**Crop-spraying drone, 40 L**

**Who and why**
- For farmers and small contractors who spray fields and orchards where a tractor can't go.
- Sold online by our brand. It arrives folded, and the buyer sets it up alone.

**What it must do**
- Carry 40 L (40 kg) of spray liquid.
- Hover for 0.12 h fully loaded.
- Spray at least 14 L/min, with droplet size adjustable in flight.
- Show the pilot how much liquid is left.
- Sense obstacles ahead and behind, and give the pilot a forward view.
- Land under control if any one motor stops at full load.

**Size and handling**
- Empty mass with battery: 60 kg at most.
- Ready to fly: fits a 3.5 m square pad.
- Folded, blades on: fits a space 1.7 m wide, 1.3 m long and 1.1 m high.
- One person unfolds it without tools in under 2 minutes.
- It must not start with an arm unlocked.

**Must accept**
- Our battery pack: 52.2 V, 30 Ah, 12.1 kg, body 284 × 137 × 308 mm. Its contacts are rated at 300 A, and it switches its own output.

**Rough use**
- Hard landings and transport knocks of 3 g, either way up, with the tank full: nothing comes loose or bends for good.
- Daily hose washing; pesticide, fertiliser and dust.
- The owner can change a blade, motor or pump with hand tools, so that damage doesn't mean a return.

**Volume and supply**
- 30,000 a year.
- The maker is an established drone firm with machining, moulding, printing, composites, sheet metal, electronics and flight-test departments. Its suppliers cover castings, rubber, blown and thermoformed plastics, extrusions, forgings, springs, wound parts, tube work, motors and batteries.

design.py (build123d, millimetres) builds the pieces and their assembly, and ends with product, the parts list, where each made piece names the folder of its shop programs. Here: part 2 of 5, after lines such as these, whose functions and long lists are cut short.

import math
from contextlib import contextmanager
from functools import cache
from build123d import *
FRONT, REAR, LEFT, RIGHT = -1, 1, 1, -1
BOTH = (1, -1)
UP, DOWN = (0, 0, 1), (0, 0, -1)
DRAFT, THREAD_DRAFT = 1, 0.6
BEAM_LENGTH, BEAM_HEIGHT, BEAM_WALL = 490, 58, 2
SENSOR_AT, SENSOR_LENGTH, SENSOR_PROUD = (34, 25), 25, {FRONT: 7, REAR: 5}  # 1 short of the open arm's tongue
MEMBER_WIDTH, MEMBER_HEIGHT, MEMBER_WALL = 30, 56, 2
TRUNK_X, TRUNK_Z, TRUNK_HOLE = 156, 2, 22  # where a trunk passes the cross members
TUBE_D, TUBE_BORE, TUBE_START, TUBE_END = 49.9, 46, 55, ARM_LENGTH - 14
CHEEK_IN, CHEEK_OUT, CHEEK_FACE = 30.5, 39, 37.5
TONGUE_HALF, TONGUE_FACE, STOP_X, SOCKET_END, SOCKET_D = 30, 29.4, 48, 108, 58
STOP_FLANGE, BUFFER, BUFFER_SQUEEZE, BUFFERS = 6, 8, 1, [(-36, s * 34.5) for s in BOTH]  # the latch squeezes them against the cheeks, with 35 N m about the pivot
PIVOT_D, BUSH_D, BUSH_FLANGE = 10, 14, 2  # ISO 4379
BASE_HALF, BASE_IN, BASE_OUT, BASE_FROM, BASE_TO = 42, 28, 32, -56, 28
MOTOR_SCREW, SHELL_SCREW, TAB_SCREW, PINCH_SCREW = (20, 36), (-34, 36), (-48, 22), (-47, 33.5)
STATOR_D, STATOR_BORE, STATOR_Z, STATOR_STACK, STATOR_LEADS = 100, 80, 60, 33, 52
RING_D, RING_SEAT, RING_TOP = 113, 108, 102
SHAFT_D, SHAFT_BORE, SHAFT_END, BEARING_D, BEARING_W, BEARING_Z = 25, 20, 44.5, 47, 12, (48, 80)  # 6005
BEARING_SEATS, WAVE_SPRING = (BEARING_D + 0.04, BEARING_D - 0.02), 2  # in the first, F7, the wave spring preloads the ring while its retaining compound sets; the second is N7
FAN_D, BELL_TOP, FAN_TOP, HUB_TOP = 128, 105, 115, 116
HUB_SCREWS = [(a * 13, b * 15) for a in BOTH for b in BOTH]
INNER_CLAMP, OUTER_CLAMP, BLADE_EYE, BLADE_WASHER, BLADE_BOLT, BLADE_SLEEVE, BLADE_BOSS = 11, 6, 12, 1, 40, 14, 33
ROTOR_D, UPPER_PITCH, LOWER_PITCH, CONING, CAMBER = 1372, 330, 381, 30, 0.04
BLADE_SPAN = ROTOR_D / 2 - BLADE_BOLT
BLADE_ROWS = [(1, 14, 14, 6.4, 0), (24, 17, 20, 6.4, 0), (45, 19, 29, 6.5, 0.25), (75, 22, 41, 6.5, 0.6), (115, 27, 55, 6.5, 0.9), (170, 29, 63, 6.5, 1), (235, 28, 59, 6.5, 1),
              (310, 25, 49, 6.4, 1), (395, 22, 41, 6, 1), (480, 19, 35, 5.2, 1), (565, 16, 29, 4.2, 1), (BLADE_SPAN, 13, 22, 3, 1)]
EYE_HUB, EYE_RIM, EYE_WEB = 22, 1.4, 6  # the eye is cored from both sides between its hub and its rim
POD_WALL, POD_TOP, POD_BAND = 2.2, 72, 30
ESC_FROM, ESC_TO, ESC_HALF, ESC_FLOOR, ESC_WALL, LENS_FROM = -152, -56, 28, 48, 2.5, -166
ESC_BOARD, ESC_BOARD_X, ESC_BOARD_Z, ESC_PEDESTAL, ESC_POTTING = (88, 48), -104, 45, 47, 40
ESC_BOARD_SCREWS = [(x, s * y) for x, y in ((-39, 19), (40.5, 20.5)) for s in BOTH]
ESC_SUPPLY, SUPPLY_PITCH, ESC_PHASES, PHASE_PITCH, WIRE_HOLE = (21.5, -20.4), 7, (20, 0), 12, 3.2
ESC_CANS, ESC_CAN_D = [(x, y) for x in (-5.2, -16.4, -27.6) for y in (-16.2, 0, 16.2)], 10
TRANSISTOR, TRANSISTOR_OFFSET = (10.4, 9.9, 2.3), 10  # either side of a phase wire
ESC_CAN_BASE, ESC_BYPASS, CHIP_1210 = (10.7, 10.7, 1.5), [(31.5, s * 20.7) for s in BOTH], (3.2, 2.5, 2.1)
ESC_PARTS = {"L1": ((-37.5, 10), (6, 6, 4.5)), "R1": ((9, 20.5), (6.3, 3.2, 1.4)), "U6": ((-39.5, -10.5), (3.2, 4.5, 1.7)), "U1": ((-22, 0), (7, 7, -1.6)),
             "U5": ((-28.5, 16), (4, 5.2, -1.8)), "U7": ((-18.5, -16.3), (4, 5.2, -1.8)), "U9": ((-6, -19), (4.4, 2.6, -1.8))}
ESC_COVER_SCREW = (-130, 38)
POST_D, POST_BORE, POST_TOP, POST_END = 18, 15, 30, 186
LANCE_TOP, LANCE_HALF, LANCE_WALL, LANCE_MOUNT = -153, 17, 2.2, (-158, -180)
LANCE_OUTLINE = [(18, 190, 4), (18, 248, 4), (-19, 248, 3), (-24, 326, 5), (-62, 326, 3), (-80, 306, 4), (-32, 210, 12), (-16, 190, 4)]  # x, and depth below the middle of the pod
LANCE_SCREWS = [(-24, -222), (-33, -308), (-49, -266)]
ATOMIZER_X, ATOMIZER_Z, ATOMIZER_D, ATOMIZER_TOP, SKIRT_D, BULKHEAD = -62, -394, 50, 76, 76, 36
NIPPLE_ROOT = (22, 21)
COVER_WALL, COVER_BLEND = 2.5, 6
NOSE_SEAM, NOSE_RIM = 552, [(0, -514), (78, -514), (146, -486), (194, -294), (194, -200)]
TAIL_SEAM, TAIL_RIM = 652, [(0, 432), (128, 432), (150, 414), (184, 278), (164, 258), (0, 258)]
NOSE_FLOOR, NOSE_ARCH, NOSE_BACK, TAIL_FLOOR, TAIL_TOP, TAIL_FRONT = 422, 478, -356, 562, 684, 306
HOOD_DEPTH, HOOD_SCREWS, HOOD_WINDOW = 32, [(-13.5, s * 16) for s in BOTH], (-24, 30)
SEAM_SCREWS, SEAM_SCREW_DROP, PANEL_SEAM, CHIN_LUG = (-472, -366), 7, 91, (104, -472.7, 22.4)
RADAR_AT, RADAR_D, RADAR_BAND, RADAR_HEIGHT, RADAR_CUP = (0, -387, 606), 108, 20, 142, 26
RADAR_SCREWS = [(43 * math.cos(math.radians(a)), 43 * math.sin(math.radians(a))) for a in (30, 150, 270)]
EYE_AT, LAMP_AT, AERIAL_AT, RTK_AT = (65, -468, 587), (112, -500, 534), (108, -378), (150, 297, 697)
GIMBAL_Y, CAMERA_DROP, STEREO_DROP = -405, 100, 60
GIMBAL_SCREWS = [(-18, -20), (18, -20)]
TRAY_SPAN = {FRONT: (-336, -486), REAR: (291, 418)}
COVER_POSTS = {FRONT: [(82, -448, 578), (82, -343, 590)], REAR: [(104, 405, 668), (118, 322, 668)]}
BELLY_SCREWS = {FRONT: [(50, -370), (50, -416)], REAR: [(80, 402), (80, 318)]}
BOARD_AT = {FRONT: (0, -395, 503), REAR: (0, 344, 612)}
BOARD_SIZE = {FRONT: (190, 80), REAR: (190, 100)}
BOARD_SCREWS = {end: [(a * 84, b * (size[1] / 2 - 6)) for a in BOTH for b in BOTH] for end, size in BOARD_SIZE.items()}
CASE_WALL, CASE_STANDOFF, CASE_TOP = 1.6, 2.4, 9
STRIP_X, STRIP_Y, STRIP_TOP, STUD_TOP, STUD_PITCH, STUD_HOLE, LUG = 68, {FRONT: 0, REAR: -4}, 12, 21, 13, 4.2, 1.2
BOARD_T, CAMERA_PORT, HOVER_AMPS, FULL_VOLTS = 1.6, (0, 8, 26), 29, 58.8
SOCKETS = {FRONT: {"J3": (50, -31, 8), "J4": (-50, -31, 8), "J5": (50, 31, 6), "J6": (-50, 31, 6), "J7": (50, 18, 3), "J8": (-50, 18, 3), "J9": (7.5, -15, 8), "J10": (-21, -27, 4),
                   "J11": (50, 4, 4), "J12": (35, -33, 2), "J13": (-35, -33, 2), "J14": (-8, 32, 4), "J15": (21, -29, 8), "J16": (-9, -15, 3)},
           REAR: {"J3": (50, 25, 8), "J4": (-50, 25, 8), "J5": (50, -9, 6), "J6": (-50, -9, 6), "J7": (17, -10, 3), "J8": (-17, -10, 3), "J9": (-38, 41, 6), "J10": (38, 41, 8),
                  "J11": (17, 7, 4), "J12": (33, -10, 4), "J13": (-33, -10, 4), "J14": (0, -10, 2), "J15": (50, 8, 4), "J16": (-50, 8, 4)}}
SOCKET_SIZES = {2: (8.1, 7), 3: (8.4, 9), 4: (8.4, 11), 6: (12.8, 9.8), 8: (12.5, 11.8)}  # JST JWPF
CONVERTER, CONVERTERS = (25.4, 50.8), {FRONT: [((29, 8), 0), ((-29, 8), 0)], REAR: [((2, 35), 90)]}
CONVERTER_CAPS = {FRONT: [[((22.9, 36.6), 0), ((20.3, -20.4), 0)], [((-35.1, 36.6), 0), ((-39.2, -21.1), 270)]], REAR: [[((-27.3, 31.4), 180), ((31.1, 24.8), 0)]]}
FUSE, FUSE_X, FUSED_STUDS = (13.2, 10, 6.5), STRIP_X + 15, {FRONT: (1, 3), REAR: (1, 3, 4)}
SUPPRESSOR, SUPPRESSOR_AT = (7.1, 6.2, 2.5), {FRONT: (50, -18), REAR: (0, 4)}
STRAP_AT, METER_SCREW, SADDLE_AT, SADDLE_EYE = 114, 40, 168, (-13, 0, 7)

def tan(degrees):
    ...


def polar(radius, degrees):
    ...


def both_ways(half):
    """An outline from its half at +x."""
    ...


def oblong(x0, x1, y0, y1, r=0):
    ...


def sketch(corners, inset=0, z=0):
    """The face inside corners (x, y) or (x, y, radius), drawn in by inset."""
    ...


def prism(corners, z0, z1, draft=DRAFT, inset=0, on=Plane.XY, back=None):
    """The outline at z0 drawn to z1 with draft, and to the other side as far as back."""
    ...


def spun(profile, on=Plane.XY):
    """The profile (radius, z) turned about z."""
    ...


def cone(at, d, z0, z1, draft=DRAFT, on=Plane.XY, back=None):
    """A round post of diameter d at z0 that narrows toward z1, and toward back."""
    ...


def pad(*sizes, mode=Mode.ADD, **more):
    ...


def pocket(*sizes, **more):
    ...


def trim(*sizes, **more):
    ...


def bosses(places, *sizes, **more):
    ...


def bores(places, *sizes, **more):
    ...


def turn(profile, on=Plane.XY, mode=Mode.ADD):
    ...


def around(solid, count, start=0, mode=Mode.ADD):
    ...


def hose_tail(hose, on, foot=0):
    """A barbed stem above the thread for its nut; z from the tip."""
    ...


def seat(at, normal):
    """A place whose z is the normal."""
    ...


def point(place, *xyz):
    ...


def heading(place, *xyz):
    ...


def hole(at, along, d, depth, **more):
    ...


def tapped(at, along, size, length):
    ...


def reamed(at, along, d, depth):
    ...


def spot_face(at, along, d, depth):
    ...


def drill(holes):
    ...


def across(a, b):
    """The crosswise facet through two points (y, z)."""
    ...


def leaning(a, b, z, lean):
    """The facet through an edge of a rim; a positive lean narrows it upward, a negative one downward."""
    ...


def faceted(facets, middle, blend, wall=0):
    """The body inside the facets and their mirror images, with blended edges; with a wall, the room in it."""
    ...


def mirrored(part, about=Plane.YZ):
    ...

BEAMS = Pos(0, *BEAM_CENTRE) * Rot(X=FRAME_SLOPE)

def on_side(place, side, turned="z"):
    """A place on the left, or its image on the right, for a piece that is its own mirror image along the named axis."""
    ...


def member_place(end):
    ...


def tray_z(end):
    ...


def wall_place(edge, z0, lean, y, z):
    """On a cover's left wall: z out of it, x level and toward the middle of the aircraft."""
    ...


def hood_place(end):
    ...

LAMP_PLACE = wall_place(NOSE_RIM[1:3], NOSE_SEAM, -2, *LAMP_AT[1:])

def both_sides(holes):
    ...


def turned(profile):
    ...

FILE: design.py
def make_trunk_grommet():
    """It lines both walls of a cross member"""
    r, half = TRUNK_HOLE / 2, MEMBER_WIDTH / 2
    lip = [(r, half), (r + 1.5, half), (r + 1, half + 1), (r - 1.25, half + 1, 0.8)]
    return turned([*lip, *[(x, -z, *blend) for x, z, *blend in reversed(lip)]])


def make_stop_buffer():
    return turned([(0, -6), (1.5, -6), (1.5, 0), (BUFFER / 2, 0), (BUFFER / 2, BUFFER, 0.5), (0, BUFFER)])


def make_arm_sensor():
    return turned([(0, -SENSOR_LENGTH), (2.5, -SENSOR_LENGTH), (2.5, -0.3), (2.2, 0), (0, 0)])


GROMMET_X, GROMMET_LENGTH, GROMMET_HOSE, GROMMET_BORE = -46, 12, 15, 15


def make_tube_grommet():
    """Shuts the tube's end round the harness and the hose; in the pod's coordinates."""
    with BuildPart() as grommet:
        with BuildSketch(Plane.YZ.offset(GROMMET_X)):
            Circle(TUBE_BORE / 2 + 0.4)
            Circle(GROMMET_BORE / 2, mode=Mode.SUBTRACT)
            with Locations((0, GROMMET_HOSE)):
                Circle(5, mode=Mode.SUBTRACT)
        extrude(amount=GROMMET_LENGTH / 2, both=True)
    return grommet.part


def make_hose_saddle():
    x, _, z = SADDLE_EYE
    with BuildPart() as saddle:
        pad([(6, 0), (6, 2), (x + z, 2, 1), (x + z, 2 * z, 6.9), (x - z, 2 * z, 6.9), (x - z, 0, 6.9)], -5, 5, 0, on=Plane.XZ)
        bores([(x, z)], 10, -6, 6, 0, Plane.XZ)
        bores([(0, 0)], 4.5, 0, 2, 0)
    return saddle.part


def make_pivot_bush():
    r, seat_r, end = PIVOT_D / 2 + 0.03, BUSH_D / 2 + 0.02, TONGUE_FACE + 0.1 - CHEEK_FACE
    return turned([(r, end), (BUSH_D / 2 - 0.4, end), (seat_r, end + 0.6), (seat_r, 0), (9, 0), (9, BUSH_FLANGE), (r, BUSH_FLANGE)])


def shoulder_screw(grip, length):
    with BuildPart() as bolt:
        turn([(0, 4.5), (5, 4.5, 0.5), (5, 0), (2.98, 0), (2.98, -grip), (2.5, -grip), (2.5, -grip - length), (0, -grip - length)])
        hex_socket(3, 4.5, 2.5)
    return bolt.part


def make_link_bolt():
    return shoulder_screw(2 * CHEEK_FACE, 9.5)


# ---------------------------------------------------------------- pod and rotors

PINCH_LUG, PINCH_SLIT = 9, 3
CLOCKING_SCREW = seat((-28, BASE_OUT, 0), (0, 1, 0))  # its tip stands in a hole of the tube, and fixes the rotors' tilt
BASE_HOLES = [*[h for s in BOTH for up in BOTH for h in (
    *[hole((x * MOTOR_SCREW[0], s * BASE_OUT, up * MOTOR_SCREW[1]), (0, -s, 0), 5.5, 7) for x in BOTH],
    *[tapped((x, s * BASE_OUT, up * z), (0, -s, 0), 4, 6) for x, z in (SHELL_SCREW, TAB_SCREW)])],
    *[spot_face((6, s * BASE_OUT, 0), (0, -s, 0), 24, 12) for s in BOTH], spot_face((0, 0, -29), UP, 24, 9),
    hole((PINCH_SCREW[0], BASE_OUT, PINCH_SCREW[1]), (0, -1, 0), 10, 9), spot_face((PINCH_SCREW[0], PINCH_LUG, PINCH_SCREW[1]), (0, -1, 0), 5.5, PINCH_LUG),
    tapped((PINCH_SCREW[0], -PINCH_SLIT / 2, PINCH_SCREW[1]), (0, -1, 0), 5, 10), tapped(CLOCKING_SCREW.position, (0, -1, 0), 5, 10)]


def motor_base_section(slit=True):
    """A slit ring for the tube between two walls, whose ends take the motors' lugs."""
    with BuildSketch() as section:
        Circle(28.5)
        lug_in = BASE_IN - 26 * tan(DRAFT)
        add(sketch(both_ways([(lug_in, -16, 1.5), (BASE_IN, -BASE_HALF, 0.5), (BASE_OUT, -BASE_HALF, 0.5), (BASE_OUT, BASE_HALF, 0.5), (BASE_IN, BASE_HALF, 0.5), (lug_in, 16, 1.5)])))
        add(sketch(oblong(-PINCH_LUG, PINCH_LUG, 20, 39, 1)))
        Circle(25, mode=Mode.SUBTRACT)
        if slit:
            add(sketch(oblong(-PINCH_SLIT / 2, PINCH_SLIT / 2, 0, 45)), mode=Mode.SUBTRACT)
    return section.sketch


def make_motor_base():
    with BuildPart() as base:
        extrude(Plane.YZ.offset(BASE_FROM) * motor_base_section(), BASE_TO - BASE_FROM, dir=(1, 0, 0))
        drill(BASE_HOLES)
    return base.part


STOCK = 0.5  # left on cast faces that are turned
CARRIER_TOP, CARRIER_FLOOR, CARRIER_R, SPRING_SEAT = BEARING_Z[1] + BEARING_W, 46.5, 41.5, BEARING_Z[0] + BEARING_W + WAVE_SPRING
HOLDER_SCREWS, AIR_HOLES = [(a * 30, b * 11) for a in BOTH for b in BOTH], [(0, s * 32) for s in BOTH]
CARRIER_HOLES = [*[tapped((a * MOTOR_SCREW[0], b * BASE_IN, MOTOR_SCREW[1]), (0, -b, 0), 5, 9) for a in BOTH for b in BOTH],
                 *[tapped((*at, BASE_HALF), UP, 4, 12) for at in HOLDER_SCREWS]]


def make_stator_carrier(cast=False):
    slide_r, seat_r, stator_r, low, high = BEARING_SEATS[0] / 2, BEARING_SEATS[1] / 2, STATOR_BORE / 2 - 0.02, SPRING_SEAT, BEARING_Z[1]
    with BuildPart() as carrier:
        turn([(seat_r - 0.3, BASE_HALF), (CARRIER_R + 0.3, BASE_HALF), (CARRIER_R, STATOR_Z - STOCK), (stator_r + 0.9, STATOR_Z + 1), (stator_r + 0.3, CARRIER_TOP - 2), (37.8, CARRIER_TOP - 2),
              (37, CARRIER_FLOOR, 1), (27, CARRIER_FLOOR, 1), (26.2, CARRIER_TOP), (seat_r - 0.3, CARRIER_TOP), (seat_r - 0.7, high + STOCK), (21.2, high + STOCK), (20.6, low - STOCK), (seat_r - 0.8, low - STOCK)])
        around(prism(oblong(25, 39, -1.6, 1.6), CARRIER_FLOOR - 1, high), 4, 45)
        bosses(HOLDER_SCREWS, 12, CARRIER_FLOOR - 1, BASE_HALF + 10, 2)
        pad(oblong(CARRIER_R - 2, CARRIER_R + 0.3, -5, 5), BASE_HALF, BASE_HALF + 3, 0)  # gate land
        add([prism(oblong(a * (MOTOR_SCREW[0] - 5.5), a * (MOTOR_SCREW[0] + 5.5), b * (BASE_IN - 6.5), b * BASE_IN, 1), BASE_HALF, 31) for a in BOTH for b in BOTH])
        bores(AIR_HOLES, 7, BASE_HALF, CARRIER_FLOOR + 1, 3)
        if not cast:
            turn([(0, low), (slide_r, low), (slide_r, BASE_HALF + 0.5), (slide_r + 0.5, BASE_HALF), (0, BASE_HALF)], mode=Mode.SUBTRACT)
            turn([(0, high), (seat_r, high), (seat_r, CARRIER_TOP - 0.5), (seat_r + 0.5, CARRIER_TOP), (0, CARRIER_TOP)], mode=Mode.SUBTRACT)
            turn([(45, STATOR_Z), (stator_r, STATOR_Z), (stator_r, CARRIER_TOP - 2.5), (stator_r - 0.5, CARRIER_TOP - 2), (45, CARRIER_TOP - 2)], mode=Mode.SUBTRACT)
            drill(CARRIER_HOLES)
    return carrier.part


def make_motor_stator():
    top = STATOR_Z + STATOR_STACK
    return turned([(STATOR_BORE / 2, STATOR_Z), (42, STATOR_Z), (42, STATOR_LEADS), (49, STATOR_LEADS), (49, STATOR_Z), (STATOR_D / 2, STATOR_Z),
                   (STATOR_D / 2, top), (49, top), (49, top + 6), (42, top + 6), (42, top), (STATOR_BORE / 2, top)])


def make_motor_rotor():
    r, top = STATOR_D / 2 + 0.6, STATOR_Z + STATOR_STACK
    return turned([(RING_SEAT / 2, STATOR_Z - 3), (RING_D / 2, STATOR_Z - 3), (RING_D / 2, RING_TOP), (RING_SEAT / 2, RING_TOP), (RING_SEAT / 2, top), (r, top), (r, STATOR_Z), (RING_SEAT / 2, STATOR_Z)])


BELL_HOLES = [tapped((*at, HUB_TOP), DOWN, 5, 12) for at in HUB_SCREWS]
BELL_BORE, BELL_SPIGOT, SHAFT_HEAD, SHAFT_SEAT = SHAFT_D - 0.04, 97, 4, SHAFT_D + 0.01  # k5
CLAMP_BORES = {INNER_CLAMP: 27, OUTER_CLAMP: POST_D + 4}
SHAFT_PILOT = CLAMP_BORES[INNER_CLAMP] - 0.04  # the shaft's head centres the rotor


def make_motor_bell(cast=False):
    """The hub stands on the upper bearing's inner ring; the fan lies round the four posts that carry the blade clamp."""
    r, ring_r = BELL_BORE / 2, RING_SEAT / 2 - 0.02
    with BuildPart() as bell:
        turn([(r - 0.3, CARRIER_TOP - STOCK), (15.5, CARRIER_TOP - STOCK), (16, RING_TOP, 1), (50.5, RING_TOP, 1), (51, BELL_SPIGOT), (ring_r + 0.3, BELL_SPIGOT), (ring_r + STOCK, RING_TOP - 0.3),
              (FAN_D / 2 - 1, RING_TOP - 0.3), (FAN_D / 2 - 1.2, BELL_TOP), (16, BELL_TOP), (15.6, HUB_TOP + STOCK), (r - 0.3, HUB_TOP + STOCK), (r - 0.8, RING_TOP - 0.3)])
        bosses(HUB_SCREWS, 11, BELL_TOP, HUB_TOP + STOCK)
        bores(HUB_SCREWS, 5, RING_TOP - 1, BELL_TOP, 3)
        bores(HUB_SCREWS, 4, HUB_TOP + STOCK, BELL_TOP, 1.5)
        around(cone((38, 0), 19, RING_TOP - 1, BELL_TOP + 1, 4), 8, mode=Mode.SUBTRACT)  # cooling air
        if not cast:
            turn([(0, 80), (20, 80), (20, CARRIER_TOP), (r + 0.4, CARRIER_TOP), (r, CARRIER_TOP + 0.4), (r, HUB_TOP), (30, HUB_TOP), (30, 130), (0, 130)], mode=Mode.SUBTRACT)
            turn([(ring_r - 0.5, BELL_SPIGOT), (70, BELL_SPIGOT), (70, RING_TOP), (ring_r, RING_TOP), (ring_r, BELL_SPIGOT + 0.5)], mode=Mode.SUBTRACT)
            drill(BELL_HOLES)
    return bell.part


CLIP_GROOVE = (23.9, BEARING_Z[0] - 1.3, BEARING_Z[0])  # DIN 471 for a 25 shaft


def make_motor_shaft():
    r, (groove, g0, g1) = SHAFT_SEAT / 2, CLIP_GROOVE
    return turned([(SHAFT_BORE / 2, SHAFT_END), (r - 0.5, SHAFT_END), (r, SHAFT_END + 0.5), (r, g0), (groove / 2, g0), (groove / 2, g1), (r, g1), (r, HUB_TOP),
                   (SHAFT_PILOT / 2, HUB_TOP), (SHAFT_PILOT / 2, HUB_TOP + SHAFT_HEAD), (SHAFT_BORE / 2, HUB_TOP + SHAFT_HEAD)])


def make_motor_fan():
    """Trapped under the blade clamp, and driven by two keys between the bell's posts."""
    r, under = FAN_D / 2, FAN_TOP - 2.2
    with BuildPart() as fan:
        turn([(25.8, under), (r, under), (r - 0.1, FAN_TOP, 0.8), (28.4, FAN_TOP), (28.2, HUB_TOP), (26, HUB_TOP)])
        around(prism([(46, -0.8), (r - 1.5, -0.8), (r - 1.5, 0.8), (46, 0.8)], under, BELL_TOP), 20)
        around(prism(oblong(17, 27, -9.4, 9.4, 1), under, FAN_TOP - 0.2), 2)
        around(cone((42, 0), 3, under - 1, FAN_TOP + 1, 0), 4, 45, Mode.SUBTRACT)  # drains
    return fan.part


BLADE_BOLTS = [(s * BLADE_BOLT, 0) for s in BOTH]
CLAMP_EAR, CLAMP_DRAFT, CLAMP_BOSS = 15.5, 4, 1.5
CLAMP_OUTLINE = both_ways([(0, -38, 28), (25, -CLAMP_EAR, 12), *[(BLADE_BOLT + CLAMP_EAR - 0.5, s * CLAMP_EAR, CLAMP_EAR - 0.6) for s in (-1, 1)], (25, CLAMP_EAR, 12), (0, 38, 28)])


def clamp_forging(thickness, stock=0):
    """The outer plate has raised bosses under the bolts' heads and the cap."""
    if thickness == INNER_CLAMP:
        return prism(CLAMP_OUTLINE, thickness / 2, thickness + stock, CLAMP_DRAFT, back=-stock)
    web = thickness - CLAMP_BOSS
    return prism(CLAMP_OUTLINE, thickness / 2, web, CLAMP_DRAFT, back=-stock) + [cone(at, 23 if at[0] else 38, web, thickness + stock, 20) for at in ((0, 0), *BLADE_BOLTS)]


def clamp_plate(thickness):
    with BuildPart() as plate:
        add(clamp_forging(thickness))
        Hole(CLAMP_BORES[thickness] / 2)
        with Locations(*BLADE_BOLTS):
            Hole(4 if thickness == INNER_CLAMP else 4.2)
        if thickness == INNER_CLAMP:
            with Locations(*HUB_SCREWS):
                Hole(2.75)
    return plate.part


def make_inner_blade_clamp():
    return clamp_plate(INNER_CLAMP)


def make_outer_blade_clamp():
    return clamp_plate(OUTER_CLAMP)


def make_hub_cap():
    """Its bead springs out behind the outer clamp."""
    r, bead = CLAMP_BORES[OUTER_CLAMP] / 2, -OUTER_CLAMP - 0.1
    return turned([(0, 0.8), (r - 1.9, 0.8), (r - 1.6, bead - 2), (r - 0.4, bead - 2), (r + 0.4, bead - 0.6), (r + 0.4, bead), (r, bead), (r, 0), (17, 0), (16.9, 3, 1.2), (0, 3)])


def blade_stations(pitch):
    """For each row its place (y toward the leading edge) and its sizes."""
    for x, lead, trail, thickness, share in BLADE_ROWS:
        angle = share * math.degrees(math.atan(pitch / (2 * math.pi * (x + BLADE_BOLT))))
        yield Pos(x, 0, CONING * (max(x - 24, 0) / (BLADE_SPAN - 24)) ** 1.5) * Rot(X=angle), lead, trail, thickness, share


def aerofoil(lead, trail, thickness, share, u, side):
    """The point at u of the chord on the upper (1) or lower (-1) face, or on the camber line (0). The neck is full; the wing carries its thickness forward, against flutter."""
    taper = 1 + 0.6 * share
    crest = 1 / (1 + 2 * taper)
    half = ((thickness - 0.3) * math.sqrt(u / crest) * ((1 - u) / (1 - crest)) ** taper + u) / 2
    return Vector(0, lead - u * (lead + trail), 4 * CAMBER * share * (lead + trail) * u * (1 - u) + side * half)


@cache
def blade(pitch):
    """For a rotor that turns anticlockwise seen from above; the origin is on its bolt."""
    shares = [(1 - math.cos(math.pi * k / 8)) / 2 for k in range(7)] + [1]
    sections = []
    for place, *sizes in blade_stations(pitch):
        points = [aerofoil(*sizes, u, 1) for u in shares[:0:-1]] + [aerofoil(*sizes, u, -1) for u in shares]
        sections.append(place * Face(Wire([Edge.make_spline(points, parameters=list(range(len(points)))), Edge.make_line(points[-1], points[0])])))
    with BuildPart() as piece:
        loft(sections)
        bosses([(0, 0)], BLADE_BOSS, 0, BLADE_EYE / 2, back=-BLADE_EYE / 2)
        bores([(0, 0)], BLADE_SLEEVE + 0.2, 0, BLADE_EYE, -0.5, back=-BLADE_EYE)
        hub, rim = EYE_HUB / 2, BLADE_BOSS / 2 - EYE_RIM
        for s in BOTH:
            turn([(hub - 0.3, s * (BLADE_EYE / 2 + 1)), (hub, s * EYE_WEB / 2, 0.6), (rim - 0.3, s * EYE_WEB / 2, 0.6), (rim, s * (BLADE_EYE / 2 + 1))], mode=Mode.SUBTRACT)
    return piece.part


def make_upper_blade_ccw():
    return blade(UPPER_PITCH)


def make_upper_blade_cw():
    return mirrored(blade(UPPER_PITCH), Plane.XZ)


def make_lower_blade_ccw():
    return blade(LOWER_PITCH)


def make_lower_blade_cw():
    return mirrored(blade(LOWER_PITCH), Plane.XZ)


POD_SIDE = Plane((0, 0, 0), (1, 0, 0), (0, 1, 0))
POD_WELLS = [(SHELL_SCREW[0], s * SHELL_SCREW[1]) for s in BOTH]


def pod_body(wall=0):
    """Half the pod: round at the motors, square toward the controllers, bulging outboard over the wires."""
    neck = [(-61.5, -3), (-60.4, 60.5, 58), (58.4, 60.5, 58), (59.5, -3)]
    band = [(-61.5, -3), (-60.3, 66, 22), (91, 66, 52), (92.5, -3)]
    rows = [(neck, -POD_TOP - 3), (band, -POD_BAND), (band, POD_BAND), (neck, POD_TOP + 3)]
    return Solid.make_loft([sketch([(c[0], c[1] if c[1] > 0 else c[1] - 2 * wall, *c[2:]) for c in corners], 1.1 * wall, z).outer_wire() for corners, z in rows], ruled=True)


def pod_notch():
    return prism(oblong(-70, -46, -ESC_HALF - 1.5, ESC_HALF + 1.5, 2), -1, ESC_FLOOR + ESC_WALL + 1, on=POD_SIDE)


def make_pod_shell():
    with BuildPart() as shell:
        add(pod_body())
        add(pod_body(POD_WALL) - [cone(at, 15, 70, BASE_OUT, on=POD_SIDE) for at in POD_WELLS], mode=Mode.SUBTRACT)
        trim(oblong(-80, 110, -POD_TOP, POD_TOP), 0, 80, 0.7, on=POD_SIDE)
        bores(POD_WELLS, 11, 70, BASE_OUT + POD_WALL, on=POD_SIDE)
        bores(POD_WELLS, 4.5, 40, 30, 0, POD_SIDE)
        add(pod_notch(), mode=Mode.SUBTRACT)
    return shell.part


ESC_OUTLINE = oblong(ESC_FROM, ESC_TO, -ESC_HALF, ESC_HALF, 3)
ESC_POSTS = [(ESC_BOARD_X + x, y) for x, y in ESC_BOARD_SCREWS]
ESC_TAB, ESC_SIDE, ESC_HOT = 4, 3, oblong(ESC_BOARD_X + 3, ESC_BOARD_X + 42, -16.5, 16.5, 1)
ESC_HOLES = [*[tapped((*at, ESC_BOARD_Z), UP, 3, 7) for at in ESC_POSTS],
             *[hole((ESC_COVER_SCREW[0], s * ESC_HALF, ESC_COVER_SCREW[1]), (0, -s, 0), 2.3, 4.5) for s in BOTH],
             *[hole((TAB_SCREW[0], s * TAB_SCREW[1], BASE_OUT), UP, 4.5, 7) for s in BOTH]]

def controller_notches():
    """For the wires at one end and the lamp at the other."""
    return [prism(oblong(ESC_TO - 6, ESC_TO + 3, -17, 17), BASE_OUT - 1, ESC_POTTING - 0.3, 2), prism(oblong(ESC_FROM - 3, ESC_FROM + 6, -10, 10), BASE_OUT - 1, ESC_POTTING - 0.3, 2)]


def make_controller_housing(cast=False):
    back = ESC_FLOOR + ESC_WALL
    with BuildPart() as housing:
        pad(ESC_OUTLINE, BASE_OUT, back)
        add([prism(oblong(ESC_TO - 2, TAB_SCREW[0] + 5, s * (TAB_SCREW[1] - 4.8), s * (TAB_SCREW[1] + 4.8), 1.5), BASE_OUT, BASE_OUT + ESC_TAB, 2) for s in BOTH])
        add([prism(oblong(x - 1.3, x + 1.3, 2 - ESC_HALF, ESC_HALF - 2), back, back + 7.5, 3) for x in range(ESC_FROM + 6, ESC_TO - 10, 6)])
        pocket(ESC_OUTLINE, BASE_OUT, ESC_FLOOR, 2, ESC_SIDE)
        add(controller_notches(), mode=Mode.SUBTRACT)
        pad(ESC_HOT, ESC_FLOOR, ESC_PEDESTAL, 3)
        bosses(ESC_POSTS[:2], 7, ESC_FLOOR, ESC_BOARD_Z, 3)
        add([prism(oblong(x - 3.5, x + 5.5, y - s * 3.5, y + s * 5.5, 1.5), ESC_FLOOR, ESC_BOARD_Z, 3) for (x, y), s in zip(ESC_POSTS[2:], BOTH)])
        if not cast:
            drill(ESC_HOLES)
    return housing.part


LENS_OUTLINE = oblong(LENS_FROM, ESC_FROM + 8, 0.5 - ESC_HALF, ESC_HALF - 0.5, 4)


@cache
def make_lamp_lens():
    with BuildPart() as lens:
        pad(LENS_OUTLINE, BASE_OUT, ESC_FLOOR + 7)
        fillet(lens.edges().group_by(Axis.Z)[-1], 3)
        pocket(LENS_OUTLINE, BASE_OUT, ESC_FLOOR + 4.5, inset=2.5)
        pocket(oblong(ESC_FROM, ESC_TO, -40, 40), BASE_OUT, 60)
    return lens.part


ESC_COVER_TOP = ESC_HALF + 2.2


def controller_cover_section(share, floor):
    """The cover's underside (share 0) or top (1) seen along the tube, closed down to floor."""
    wall = share * (ESC_COVER_TOP - ESC_HALF)
    fall = (1 - share) * tan(DRAFT)
    return both_ways([(60, floor), (60, ESC_HALF + wall - (60 - BASE_OUT) * fall), (22 - wall / 2, ESC_HALF + wall + (BASE_OUT - 22) * fall), (15 - wall / 3, 22 + 1.1 * wall), (7 + wall / 5, 25.4 + wall, 10)])


def make_controller_cover():
    with BuildPart() as cover:
        pad(controller_cover_section(1, 0), LENS_FROM - 5, ESC_TO, 0, on=Plane.YZ)
        trim(oblong(LENS_FROM - 3.2, -62, -52, 52, 2), 0.2, 40)
        add(prism(controller_cover_section(0, -1), LENS_FROM - 5, ESC_TO, 0, on=Plane.YZ) & prism(oblong(LENS_FROM - 0.8, 0, -70, 70), -1, 40), mode=Mode.SUBTRACT)
        bores([(0, 0)], TUBE_D + 0.6, LENS_FROM - 6, LENS_FROM + 2, 0, Plane.YZ)
        add([prism(oblong(x - 2.5, x + 2.5, s * 25, s * 41, 2.4), 20, 35, 0) for x in (-70, -80, -90) for s in BOTH], mode=Mode.SUBTRACT)
        bores([(ESC_COVER_SCREW[0], s * ESC_COVER_SCREW[1]) for s in BOTH], 3.3, 20, 35, 0)
    return cover.part


def board(size, screws, holes):
    with BuildPart() as bare:
        with BuildSketch():
            RectangleRounded(*size, 2)
            for x, y, d in [*[(*at, 3.2) for at in screws], *holes]:
                with Locations((x, y)):
                    Circle(d / 2, mode=Mode.SUBTRACT)
        extrude(amount=BOARD_T)
    return bare.part


def stud_holes(end):
    return [(side * STRIP_X, STRIP_Y[end] + y, STUD_HOLE) for side in BOTH for _, y in STUDS]


def make_controller_board():
    wires = [(ESC_SUPPLY[0] + s * SUPPLY_PITCH / 2, ESC_SUPPLY[1]) for s in BOTH] + [(ESC_PHASES[0], k * PHASE_PITCH) for k in (1, 0, -1)]
    return board(ESC_BOARD, ESC_BOARD_SCREWS, [(*at, WIRE_HOLE) for at in wires])


def make_nose_board():
    return board(BOARD_SIZE[FRONT], BOARD_SCREWS[FRONT], [CAMERA_PORT, *stud_holes(FRONT)])


def make_power_board():
    return board(BOARD_SIZE[REAR], BOARD_SCREWS[REAR], stud_holes(REAR))


def make_thermal_pad():
    """Behind the six transistors; the board's screws squeeze it from 2.5 to 2."""
    with BuildPart() as sheet:
        pad(ESC_HOT, ESC_BOARD_Z - 0.25, ESC_PEDESTAL + 0.25, 0)
        bores([(ESC_BOARD_X + ESC_PHASES[0], k * PHASE_PITCH) for k in (1, 0, -1)], 2 * WIRE_HOLE, ESC_BOARD_Z - 1, ESC_FLOOR + 1, 0)
    return sheet.part


ESC_BOARD_PLACE = Pos(ESC_BOARD_X, 0, ESC_BOARD_Z) * Rot(X=180)


def make_controller_potting():
    """It fills the housing to its notches, over the board and the roots of its leads"""
    with BuildPart() as potting:
        pad(ESC_OUTLINE, BASE_OUT, ESC_FLOOR, 2, ESC_SIDE)
        split(bisect_by=Plane.XY.offset(ESC_POTTING), keep=Keep.TOP)
        add([make_controller_housing(cast=True), ESC_BOARD_PLACE * board(ESC_BOARD, [], []), prism(ESC_HOT, ESC_BOARD_Z, ESC_FLOOR, 0)], mode=Mode.SUBTRACT)
        bores(ESC_POSTS, 5.6, ESC_POTTING - 1, ESC_BOARD_Z, 0)
        bores([(ESC_BOARD_X + x, y) for x, y in ESC_CANS], ESC_CAN_D, ESC_POTTING - 1, ESC_BOARD_Z, 0)
        with Locations((ESC_BOARD_X + ESC_PHASES[0], 0, ESC_BOARD_Z - BOARD_T - TRANSISTOR[2] / 2)), GridLocations(2 * TRANSISTOR_OFFSET, PHASE_PITCH, 2, 3):
            Box(*TRANSISTOR, mode=Mode.SUBTRACT)
        for at, (x, y, height) in [*ESC_PARTS.values(), *[(at, ESC_CAN_BASE) for at in ESC_CANS], *[(at, CHIP_1210) for at in ESC_BYPASS]]:
            with Locations(ESC_BOARD_PLACE * Pos(*at, BOARD_T * (height > 0) + height / 2)):
                Box(x, y, abs(height), mode=Mode.SUBTRACT)
    return potting.part


def case_outline(end, grow=0):
    x, y = (size / 2 + 1 + grow for size in BOARD_SIZE[end])
    return oblong(-x, x, -y, y, 2 + grow)


def case_room(end):
    """z from the board's underside. In the nose a chimney lets the camera cables through."""
    posts = [cone(at, 7, -CASE_STANDOFF, 0) for at in BOARD_SCREWS[end]] + [cone(CAMERA_PORT, CAMERA_PORT[2] - 1, -CASE_STANDOFF, CASE_TOP + 2)] * (end == FRONT)
    return prism(case_outline(end), -CASE_STANDOFF, CASE_TOP + 1, -DRAFT) - posts


def board_case(end):
    """The tub in which a distribution board is potted"""
    with BuildPart() as case:
        pad(case_outline(end, CASE_WALL + 0.2), CASE_TOP, -CASE_STANDOFF - CASE_WALL)
        add(case_room(end), mode=Mode.SUBTRACT)
        bores(BOARD_SCREWS[end], 3.2, 1, -CASE_STANDOFF - CASE_WALL, -DRAFT)
        if end == FRONT:
            bores([CAMERA_PORT], CAMERA_PORT[2] - 1 - 2 * CASE_WALL, -CASE_STANDOFF - CASE_WALL, CASE_TOP + 1)
    return case.part


def make_nose_board_case():
    return board_case(FRONT)


def make_power_board_case():
    return board_case(REAR)


def make_board_potting(end):
    """Only the sockets, studs and sealed converters stand out of it; pins keep the screws' wells free while it cures"""
    with BuildPart() as potting:
        add(case_room(end))
        split(bisect_by=Plane.XY.offset(CASE_TOP - 0.5), keep=Keep.BOTTOM)
        add([board(BOARD_SIZE[end], [], [CAMERA_PORT] * (end == FRONT)), *[strip_place(end, side) * make_stud_strip() for side in BOTH]], mode=Mode.SUBTRACT)
        bores(BOARD_SCREWS[end], 7, BOARD_T, CASE_TOP, 0)
        with BuildSketch(Plane.XY.offset(BOARD_T)):
            for x, y, pins in SOCKETS[end].values():
                with Locations((x, y)):
                    Rectangle(*SOCKET_SIZES[pins])
            for at, angle in CONVERTERS[end]:
                with Locations(at):
                    Rectangle(*CONVERTER, angle)
        extrude(amount=CASE_TOP, mode=Mode.SUBTRACT)
        with Locations(*mirror_pairs([(FUSE_X, STRIP_Y[end] - end * STUDS[k][1], BOARD_T + FUSE[2] / 2) for k in FUSED_STUDS[end]])):
            Box(*FUSE, mode=Mode.SUBTRACT)
        with Locations((*SUPPRESSOR_AT[end], BOARD_T + SUPPRESSOR[2] / 2)):
            Box(*SUPPRESSOR, mode=Mode.SUBTRACT)
        with Locations(*[Pos(*at, BOARD_T + CHIP_1210[2] / 2) * Rot(Z=angle) for pair in CONVERTER_CAPS[end] for at, angle in pair]):
            Box(*CHIP_1210, mode=Mode.SUBTRACT)
        if end == REAR:
            add(Pos(BOARD_AT[end]).inverse() * make_battery_connector(), mode=Mode.SUBTRACT)
    return potting.part


STUDS = [(0, STUD_PITCH * (k - 2.5)) for k in range(6)]
STRIP_OUTLINE = oblong(-7, 7, -3 * STUD_PITCH + 1, 3 * STUD_PITCH - 1, 1)


def strip_place(end, side):
    """Seen from the board; x points outboard, the way the wires leave."""
    return Pos(side * STRIP_X, STRIP_Y[end], BOARD_T) * Rot(Z=90 - 90 * side)


def make_stud_strip():
    with BuildPart() as strip:
        pad(STRIP_OUTLINE, 0, STRIP_TOP, 0)
        bosses(STUDS, 5, STRIP_TOP, STUD_TOP, 0)
        bosses(STUDS, STUD_HOLE - 0.2, 0, -BOARD_T - 1.2, 0)
    return strip.part


def make_terminal_boot():
    """Stretched over the strip, with a cell for each stud and a slot for its lug."""
    with BuildPart() as boot:
        pad(STRIP_OUTLINE, STRIP_TOP - 4, STUD_TOP + 2.5, 0, -1.5)
        pocket(STRIP_OUTLINE, STRIP_TOP - 4, STRIP_TOP, 0, 0.2)
        bores(STUDS, 11.6, STRIP_TOP, STUD_TOP + 1, 0)
        for _, y in STUDS:
            pocket(oblong(0, 10, y - 4.6, y + 4.6), STRIP_TOP - 4, STRIP_TOP + 9, 0)
    return boot.part


# ---------------------------------------------------------------- lance and atomizer

POST_SCREWS, POST_SCREW_SEAT, POST_PEG = [(s * 11.5, -z) for z in LANCE_MOUNT for s in BOTH], 6, (0, -sum(LANCE_MOUNT) / 2)  # x and depth
HOLDER_FLANGE, HOLDER_PILOT, POST_SEAT, POST_PIN, POST_PIN_SEAT = 4, BASE_HALF + 2, POST_D - 0.06, POST_TOP + 4.2, POST_BORE / 2 + 8
POST_HOLES = [hole((0, s * POST_D / 2, -depth), (0, -s, 0), d, 4) for s in BOTH for depth, d in ((POST_PEG[1], 5.2), (POST_PIN, 4.2))]


def make_lance_post():
    with BuildPart() as post:
        turn(oblong(POST_BORE / 2, POST_D / 2, -POST_END, -POST_TOP))
        turn(oblong(POST_SEAT / 2, POST_D, -HOLDER_PILOT - 1, -POST_TOP), mode=Mode.SUBTRACT)
        drill(POST_HOLES)
    return post.part


HOLDER_HOLES = [reamed((0, 0, HOLDER_PILOT), DOWN, POST_D, 22), *[tapped((0, s * POST_PIN_SEAT, POST_PIN), (0, -s, 0), 4, 8.5) for s in BOTH]]


def holder_pins():
    return [cone((0, 0), POST_D - 0.8, HOLDER_PILOT, POST_TOP, 2), *[cone(at, 4.9, BASE_HALF, BASE_HALF - HOLDER_FLANGE, 3) for at in HOLDER_SCREWS]]


def make_post_holder(cast=False):
    """Its pilot stands in the motor's bearing bore; two screws stand in the glued post."""
    with BuildPart() as holder:
        pad(both_ways([(0, -30.5, 24), (21, -16, 4), (35, -16, 4), (35, 16, 4), (21, 16, 4), (0, 30.5, 24)]), BASE_HALF, BASE_HALF - HOLDER_FLANGE, 3)
        bosses([(0, 0)], BEARING_D - 0.15, BASE_HALF, HOLDER_PILOT)
        bosses([(0, 0)], POST_D + 8, BASE_HALF, POST_TOP, 2)
        pad(oblong(-4.5, 4.5, -POST_PIN_SEAT - 0.1, POST_PIN_SEAT + 0.1, 1), BASE_HALF, POST_TOP, THREAD_DRAFT + 0.1)
        add(holder_pins(), mode=Mode.SUBTRACT)
        if not cast:
            drill(HOLDER_HOLES)
    return holder.part


VALVE_NECK, CAP_SCREW_Z, CAP_SCREW_Y = 18, ATOMIZER_TOP - 8, ATOMIZER_D / 2 + 3.8
SKIRT_SCREW_Z = 28
LANCE_CAP = Plane((ATOMIZER_X, 0, ATOMIZER_Z + ATOMIZER_TOP))


def lance_room(grow=0):
    """What the two halves close round: post, hose, valve and the atomizer's flange."""
    r, post = ATOMIZER_D / 2 + 0.05 + grow, POST_D / 2 + grow
    return prism(LANCE_OUTLINE, -1, LANCE_HALF - LANCE_WALL + grow, inset=LANCE_WALL - grow, on=POD_SIDE) + [
        spun([(0, LANCE_TOP + 2), (post, LANCE_TOP + 2), (post, -200), (VALVE_NECK / 2 + grow, -255), (0, -255)]),
        spun([(0, -16), (r, -16), (r, -3.1 - grow), (r + 1.7, -3.1 - grow), (r + 1.7, 0.1 + grow), (r - 1, 0.1 + grow), (r - 6, 14 + grow), (0, 14.5 + grow)], LANCE_CAP)]


def lance_half(side):
    """Built on the +y side. The half that takes the screws' heads has wells, the other one posts; each has a peg that stands in the steel post."""
    r = ATOMIZER_D / 2
    joints, cap = [(x, -z) for x, z in LANCE_SCREWS], [(ATOMIZER_X, -ATOMIZER_Z - CAP_SCREW_Z)]
    with BuildPart() as half:
        pad(LANCE_OUTLINE, 0, LANCE_HALF, on=POD_SIDE)
        fillet(half.edges().group_by(Axis.Y)[-1], 2.4)
        turn([(0, LANCE_TOP + 0.4), (13, LANCE_TOP), (13, -195), (0, -195)])
        turn([(0, -12.6), (r + 3, -12), (r + 4, -4), (r + 4, 2), (r + 1, 3), (r - 4, 16.3), (0, 17)], LANCE_CAP)
        bosses(POST_SCREWS, 7.5, 0, POST_SCREW_SEAT if side > 0 else 9.5, on=POD_SIDE)
        bosses(cap, 7.5, 0, CAP_SCREW_Y, on=POD_SIDE)
        split(bisect_by=POD_SIDE, keep=Keep.TOP)
        add(lance_room() - [cone(at, 11 if side > 0 else 7, LANCE_HALF, 0, on=POD_SIDE) for at in joints], mode=Mode.SUBTRACT)
        bosses([POST_PEG], 5.1, 10, POST_BORE / 2, 2, POD_SIDE)
        bores(cap, 3.3, CAP_SCREW_Y, 20, 0.5, POD_SIDE)
        if side > 0:
            bores(joints, 7, LANCE_HALF, LANCE_WALL, on=POD_SIDE)
            bores(POST_SCREWS, 6.4, 14, POST_SCREW_SEAT, on=POD_SIDE)
            bores(joints + POST_SCREWS, 3.2, 7, -1, 0, POD_SIDE)
        else:
            bores(joints, 2.3, 0, LANCE_HALF - LANCE_WALL, 0.5, POD_SIDE)
            bores(POST_SCREWS, 2.3, 0, 8, 0.5, POD_SIDE)
    return half.part


def make_lance_cover():
    return lance_half(1)


def make_lance_body():
    return mirrored(lance_half(-1), Plane.XZ)


NIPPLE = Plane((NIPPLE_ROOT[0], 0, NIPPLE_ROOT[1]), z_dir=(1, 0, 1))
ATOMIZER_SCREWS = [(0, s * 12.5) for s in BOTH]
ELBOW_KNEE = (NIPPLE_ROOT[0] + 6, NIPPLE_ROOT[1] + 6)
ATOMIZER_HOLES = [hole((ATOMIZER_D / 2, 0, ELBOW_KNEE[1]), (-1, 0, 0), 10, 7), *[hole((0, s * ATOMIZER_D / 2, z), (0, -s, 0), 2.3, 8) for s in BOTH for z in (CAP_SCREW_Z, SKIRT_SCREW_Z)]]
ATOMIZER_SOCKETS = {"M8 4": ((6, 5), 7, 7), "M5 2": ((6, -7), 4.5, 5)}  # place, bore and depth


def atomizer_rooms():
    """The dry room of the motor above the bulkhead, and the wet one below it, round the shaft's sleeve."""
    r = ATOMIZER_D / 2 - 2.2
    ribs = [prism(oblong(-2.9, 2.9, s * 19.15, s * 24, 1), BULKHEAD, ATOMIZER_TOP - 2, THREAD_DRAFT) for s in BOTH]  # for the cap's screws
    return [spun([(0, 6), (3.3, 6), (3.8, BULKHEAD), (r - 0.7, BULKHEAD), (r, ATOMIZER_TOP + 1), (0, ATOMIZER_TOP + 1)]) - ribs + [cone(at, 3.4, BULKHEAD + 1, BULKHEAD - 2.5, 0) for at in ATOMIZER_SCREWS],
            spun([(0, -1), (SKIRT_D / 2 - 2.2, -1), (SKIRT_D / 2 - 2.4, 6), (r, 6.8), (r - 0.5, BULKHEAD - 2.5), (6, BULKHEAD - 2.5), (5.3, 6), (0, 6)])
            - [prism(oblong(-2.7, 2.7, s * 18.5, s * 24, 1), BULKHEAD, SKIRT_SCREW_Z - 4) for s in BOTH]]


def make_atomizer_housing(moulded=False):
    r = ATOMIZER_D / 2
    with BuildPart() as housing:
        turn([(0, 0), (SKIRT_D / 2, 0), (SKIRT_D / 2, 8.3, 1.5), (r, 9.2, 1), (r, BULKHEAD - 1.8), (r - 0.5, BULKHEAD - 1.3), (r, BULKHEAD - 0.8),
              (r, ATOMIZER_TOP - 3), (r + 1.5, ATOMIZER_TOP - 2.9), (r + 1.5, ATOMIZER_TOP), (0, ATOMIZER_TOP)])
        for room in atomizer_rooms():
            add(room, mode=Mode.SUBTRACT)
        if not moulded:
            drill(ATOMIZER_HOLES)
    return housing.part


def make_feed_elbow():
    with BuildPart() as elbow:
        with BuildLine(Plane.XZ) as path:
            Polyline((20, ELBOW_KNEE[1]), ELBOW_KNEE, tuple(Vector(NIPPLE_ROOT) + polar(24, 45))[:2])
        with BuildSketch(Plane.YZ.offset(20)), Locations((0, ELBOW_KNEE[1])):
            Circle(5)
            Circle(3.3, mode=Mode.SUBTRACT)
        sweep(path=path.wire(), transition=Transition.RIGHT)
    return elbow.part


DISC_Z, DISC_HUB, DISC_D, DISC_FLAT = -5, 1, 68, 2


def disc_bore():
    return cone((0, 0), 5.1, DISC_Z - 1, DISC_HUB + 1, 0).split(Plane.YZ.offset(DISC_FLAT + 0.05), Keep.BOTTOM)


def make_spray_disc():
    with BuildPart() as disc:
        turn([(0, DISC_Z), (DISC_D / 2, DISC_Z), (DISC_D / 2 - 0.05, DISC_Z + 2), (4.8, DISC_Z + 2), (4.6, DISC_HUB), (0, DISC_HUB)])
        around(prism(oblong(13, DISC_D / 2 - 1, -0.65, 0.65), DISC_Z + 2, DISC_Z + 5), 24)
        add(disc_bore(), mode=Mode.SUBTRACT)
    return disc.part


def make_spray_disc_lid():
    return turned([(23.5, DISC_Z + 5), (DISC_D / 2, DISC_Z + 5), (DISC_D / 2 - 0.1, DISC_Z + 6.5), (25, DISC_Z + 6.5), (24.7, DISC_Z + 9), (23.3, DISC_Z + 9)])


def make_atomizer_motor():
    with BuildPart() as motor:
        turn([(3.05, BULKHEAD), (19, BULKHEAD), (19, BULKHEAD + 32), (0, BULKHEAD + 32), (0, BULKHEAD + 28), (3.05, BULKHEAD + 28)])
        bores(ATOMIZER_SCREWS, 3, BULKHEAD, BULKHEAD + 7, 0)
        for at, d, depth in ATOMIZER_SOCKETS.values():
            bores([at], d, BULKHEAD + 32 - depth, BULKHEAD + 32, 0)
    return motor.part


def make_atomizer_shaft():
    with BuildPart() as shaft:
        turn([(0, DISC_Z - 8), (2.5, DISC_Z - 8), (2.5, DISC_HUB), (3, DISC_HUB), (3, BULKHEAD + 27.9), (0, BULKHEAD + 27.9)])
        pocket(oblong(DISC_FLAT, 4, -4, 4), DISC_Z - 8, DISC_HUB, 0)
    return shaft.part


VALVE_TOP, VALVE_END = -208, -308


def make_spray_valve():
    wall = -LANCE_OUTLINE[1][1]
    with BuildPart() as valve:
        turn([(0, -222), (11, -222), (11, wall + LANCE_WALL + 0.3), (VALVE_NECK / 2, wall + LANCE_WALL + 0.3), (VALVE_NECK / 2, wall), (14, wall), (14, -274),
              (10, -276), (10, -292), (5, -292), (5, VALVE_END), (0, VALVE_END)])
        hose_tail(10, Plane.XY.offset(VALVE_TOP))
        bores([(0, 0)], 6.4, VALVE_TOP, VALVE_END, 0)
    return valve.part


def make_feed_hose():
    nipple = Vector(ATOMIZER_X + NIPPLE_ROOT[0], ATOMIZER_Z + NIPPLE_ROOT[1])
    with BuildPart() as hose:
        with BuildLine(Plane.XZ) as path:
            FilletPolyline((0, VALVE_END + 14), (0, nipple.Y - nipple.X), tuple(nipple + polar(12, 45))[:2], radius=50)
        with BuildSketch(Plane.XY.offset(VALVE_END + 14)):
            Circle(7)
            Circle(4.75, mode=Mode.SUBTRACT)
        sweep(path=path.wire())
    return hose.part


# ---------------------------------------------------------------- covers, trays and sensors

def mirror_pairs(places):
    return [(s * p[0], *p[1:]) for p in places for s in BOTH]


def rim_facets(rim, z, leans):
    return [leaning(a, b, z, lean) for a, b, lean in zip(rim, rim[1:], leans)]


def channel(half, flare, y0, z0, y1, z1, wall, up=1):
    """A fore-and-aft trough with flared sides, whose floor runs through two points."""
    floor = Plane((0, y0, z0), (up, 0, 0), (0, y0 - y1, z0 - z1))
    return prism(both_ways([(half, 0, 5), (half + 80 * tan(flare), 80)]), -400, 400, 0, -wall, floor)


NOSE_SLOPE = [(-470, 582), (-215, 615)]
NOSE_DECK = Plane((0, *NOSE_SLOPE[0]), (1, 0, 0), Vector(0, *NOSE_SLOPE[0]) - Vector(0, *NOSE_SLOPE[1]))


@cache
def nose_top_body(wall=0):
    facets = [*rim_facets(NOSE_RIM, NOSE_SEAM, [2] * 4), *rim_facets(NOSE_RIM, NOSE_SEAM + 6, (62, 48, 30, 32)),
              across(*NOSE_SLOPE), across((0, 530), (1, 530)), across((-190, 0), (-190, 1))]
    body = faceted(facets, (0, -380, 560), COVER_BLEND, wall) - channel(74, 65, -470, 578, -215, 609, wall)
    x, y, z = EYE_AT
    brow = prism([(-14, -22), (14, -22), (12.5, 12.5, 11), (-12.5, 12.5, 11)], -wall, -42 + wall, 0, wall, Plane((0, y, z), (1, 0, 0), (0, -1, tan(2))))
    brow = brow.split(Plane((0, y + 22, z + 12 - 1.2 * wall), z_dir=(0, 0.7, 1)), Keep.BOTTOM)
    ridges = [prism([(s * u, *v) for u, *v in ((38, -14), (PANEL_SEAM + 34, -14), (x - 2, 10, 14))], 0, -164, 0, wall, NOSE_DECK) for s in BOTH]
    ridges = [ridge.split(Plane((0, y + 12, z - 4), z_dir=(0, -1, 1)).offset(-wall), Keep.BOTTOM) for ridge in ridges]
    return body + [cone(RADAR_AT, RADAR_D + 30 - 2 * wall, RADAR_AT[2] - 30, RADAR_AT[2] - wall, 20), Pos(x, 0, 0) * brow, Pos(-x, 0, 0) * brow, *ridges]


@cache
def nose_belly_body(wall=0):
    facets = [*rim_facets(NOSE_RIM, NOSE_SEAM, (-2, -2, -3)), leaning((78, -512.6), (146, -484.6), 514, -20), leaning((142.7, -486), (190.7, -294), 490, -24),
              across((-511.5, 484), (-474, NOSE_FLOOR)), across((0, NOSE_FLOOR), (1, NOSE_FLOOR)), across((0, 575), (1, 575)), across((-330, 0), (-330, 1))]
    return faceted(facets, (0, -420, 500), COVER_BLEND, wall) - channel(66, 20, -500, NOSE_ARCH, -300, NOSE_ARCH, wall, -1) - channel(60, 55, -514, 548, -505, 484, wall, -1)


@cache
def tail_top_body(wall=0):
    facets = [*rim_facets(TAIL_RIM, TAIL_SEAM, [3] * 5), *rim_facets(TAIL_RIM, TAIL_TOP - 18, (50, 45)), across((0, TAIL_TOP), (1, TAIL_TOP)), across((0, 630), (1, 630))]
    body = faceted(facets, (0, 340, 660), COVER_BLEND, wall) - channel(78, 45, 200, TAIL_TOP - 13, 400, TAIL_TOP - 13, wall)
    return body + [cone(at, 50 - 2 * wall, TAIL_TOP - 14, RTK_AT[2] - wall, 6) for at in mirror_pairs([RTK_AT])]


@cache
def tail_belly_body(wall=0):
    facets = [*rim_facets(TAIL_RIM, TAIL_SEAM, [-3] * 3), *rim_facets(TAIL_RIM, TAIL_FLOOR + 34, (-26, -30, -32)),
              across((0, TAIL_FLOOR), (1, TAIL_FLOOR)), across((0, 675), (1, 675)), across((280, 0), (280, 1))]
    return faceted(facets, (0, 360, 620), COVER_BLEND, wall)


def cover_wells(end, up):
    """Where a top (1) or belly (-1) cover is screwed to its tray; z points out of the cover."""
    places = COVER_POSTS[end] if up > 0 else [(*at, tray_z(end)) for at in BELLY_SCREWS[end]]
    return [Plane(at, z_dir=(0, 0, up)) for at in mirror_pairs(places)]


def cover_room(body, wells, wall=COVER_WALL):
    return body(wall) - [cone((0, 0), 8 + 1.6 * wall, COVER_WALL - wall, 45, -DRAFT, well) for well in wells]


def hollow_cover(body, wells):
    add(body())
    add(cover_room(body, wells), mode=Mode.SUBTRACT)
    for well in wells:
        turn([(0, -1), (2, -1), (2, COVER_WALL), (4, COVER_WALL), (4.8, 45), (0, 45)], well, Mode.SUBTRACT)


EYES = [seat(at, (0, -1, tan(2))) for at in mirror_pairs([EYE_AT])]
SEAM_PLACES = [on_side(wall_place(NOSE_RIM[2:4], NOSE_SEAM, -3, y, NOSE_SEAM - SEAM_SCREW_DROP), side, "y") for y in SEAM_SCREWS for side in BOTH]
NOSE_TOP_HOLES = [*[spot_face(eye.position, heading(eye, *DOWN), 13, 4) for eye in EYES], *[hole(point(place, 0, 0, -COVER_WALL), heading(place, *DOWN), 2.4, 6) for place in SEAM_PLACES]]
NOSE_TOP_PLAN = both_ways([(220, -540), (220, -212), (182, -212), (98, -321, 12)])


def make_nose_top_cover(moulded=False):
    with BuildPart() as cover:
        hollow_cover(nose_top_body, cover_wells(FRONT, 1))
        trim(NOSE_TOP_PLAN, NOSE_SEAM, 640)
        split(bisect_by=Plane(BEAMS).offset(BEAM_HEIGHT / 2 + 1), keep=Keep.TOP)
        for place in SEAM_PLACES:  # tabs for the screws that close the seam
            out = heading(place, *UP)
            upright = Plane(point(place, 0, 0, -COVER_WALL), (out.X, out.Y, 0), UP)
            add(prism(oblong(-4.2, 1.1, -8, 8, 1.6), 21, -6, 3, on=upright) & (nose_top_body(1) + prism(oblong(-9, 9, -9, 9), -7, SEAM_SCREW_DROP - 1, 0, on=upright)))
        for s in BOTH:
            pocket([(s * PANEL_SEAM + u, v) for u, v in ((-0.4, -0.6), (0.4, -0.6), (0.7, 2), (-0.7, 2))], -6, -170, 0, on=NOSE_DECK)
        bores([RADAR_AT], 67, RADAR_AT[2] - 4, RADAR_AT[2] + 1, 0)
        bores(RADAR_SCREWS, 4.5, -4, 1, 0, Plane(RADAR_AT))
        if not moulded:
            drill(NOSE_TOP_HOLES)
    return cover.part


def hood_holes(end):
    place = hood_place(end)
    inward = heading(place, *DOWN)
    return both_sides([spot_face(point(place, HOOD_WINDOW[0], 0, 0), inward, HOOD_WINDOW[1], 4), *[hole(point(place, *at, 0), inward, 3.4, 5) for at in HOOD_SCREWS]])


NOSE_BELLY_HOLES = hood_holes(FRONT) + both_sides([hole(LAMP_PLACE.position, heading(LAMP_PLACE, *DOWN), 8.3, 6)]) + [hole(place.position, heading(place, *DOWN), 3.2, 5) for place in SEAM_PLACES]


def make_nose_belly_cover(moulded=False):
    with BuildPart() as cover:
        hollow_cover(nose_belly_body, cover_wells(FRONT, -1))
        for side in BOTH:
            chin = Plane(Pos(side * CHIN_LUG[0], CHIN_LUG[1], NOSE_FLOOR) * Rot(Z=side * CHIN_LUG[2]))
            ribs = [prism(oblong(s * 12.5, s * 16, -12, 7), 54, 5, on=chin) for s in BOTH] + [prism(oblong(-14, 14, -10, -7), 50, 13, on=chin)]
            add([rib - nose_belly_body(1) for rib in ribs])
        trim(oblong(-220, 220, -540, NOSE_BACK), NOSE_SEAM, 400)
        bores(mirror_pairs([AERIAL_AT]), 8.3, NOSE_FLOOR - 1, NOSE_FLOOR + 4, 0)
        bores(GIMBAL_SCREWS, 3.3, -1, 4, 0, Plane((0, GIMBAL_Y, NOSE_ARCH)))
        bores([(0, GIMBAL_Y + 18)], 24, NOSE_ARCH - 1, NOSE_ARCH + 4, 0)  # camera cables
        if not moulded:
            drill(NOSE_BELLY_HOLES)
    return cover.part


def battery_notch():
    return prism(oblong(-76, 76, 240, 298, 5), TAIL_TOP, TAIL_SEAM - 1)


def make_tail_top_cover():
    with BuildPart() as cover:
        hollow_cover(tail_top_body, cover_wells(REAR, 1))
        split(bisect_by=Plane.XY.offset(TAIL_SEAM), keep=Keep.TOP)
        add(battery_notch(), mode=Mode.SUBTRACT)
        bores(mirror_pairs([RTK_AT]), 8.3, RTK_AT[2] - 4, RTK_AT[2] + 1, 0)
    return cover.part


def make_tail_belly_cover(moulded=False):
    with BuildPart() as cover:
        hollow_cover(tail_belly_body, cover_wells(REAR, -1))
        trim(oblong(-220, 220, TAIL_FRONT, 460), TAIL_SEAM, 540)
        if not moulded:
            drill(hood_holes(REAR))
    return cover.part


HOOD_MOUTH = Pos(-17 * tan(10), 0, 17) * Rot(Y=80)
HOOD_HOLES = [spot_face(HOOD_MOUTH.position, heading(HOOD_MOUTH, *DOWN), 22, 3.5)]
HOOD_WALL = 2


def hood_body(wall=0):
    rows = [(oblong(-60, 0, -20, 20, 6), 0), (oblong(-52, -22 * tan(10), -19, 19, 6), 22), (oblong(-30, -HOOD_DEPTH * tan(10), -15, 15, 6), HOOD_DEPTH - wall)]
    return Solid.make_loft([sketch(corners, wall, z).outer_wire() for corners, z in rows], ruled=True)


def hood_notches(wall, floor):
    return [prism(oblong(x - 3.6, x + 3.6, y - math.copysign(3.6, y), 2 * y, 3.4), HOOD_DEPTH + 1, floor, inset=-wall) for x, y in HOOD_SCREWS]

def make_cable_hood(moulded=False):
    with BuildPart() as hood:
        add(hood_body())
        add(hood_body(HOOD_WALL) - hood_notches(HOOD_WALL - 0.4, -1), mode=Mode.SUBTRACT)
        add(hood_notches(0, HOOD_WALL), mode=Mode.SUBTRACT)
        bores(HOOD_SCREWS, 3.3, -1, 3, 0)
        if not moulded:
            drill(HOOD_HOLES)
    return hood.part


def make_cable_sleeve():
    """Corrugated conduit; its first groove sits in the hood's wall."""
    ribs = [c for z in range(0, 36, 5) for c in ((11, z), (12.3, z), (12.3, z + 2.5), (11, z + 2.5))]
    return turned([(10, -4), (12.3, -4), (12.3, -2.2), (11, -2.2), *ribs, (10, 37.5)])


def tray_posts(end):
    """The hollows of the tall posts, open downward."""
    return [cone(at, 12, tray_z(end) - 1, at[2] - 9, 1.8) for at in mirror_pairs(COVER_POSTS[end])]


def tray_ear_plan(end, x):
    z = tray_z(end)
    return prism(oblong(x - 7.5, x + 7.5, member_place(end).position.Y - end * 8, TRAY_SPAN[end][0] + end * 3, 1), z, z + 50)
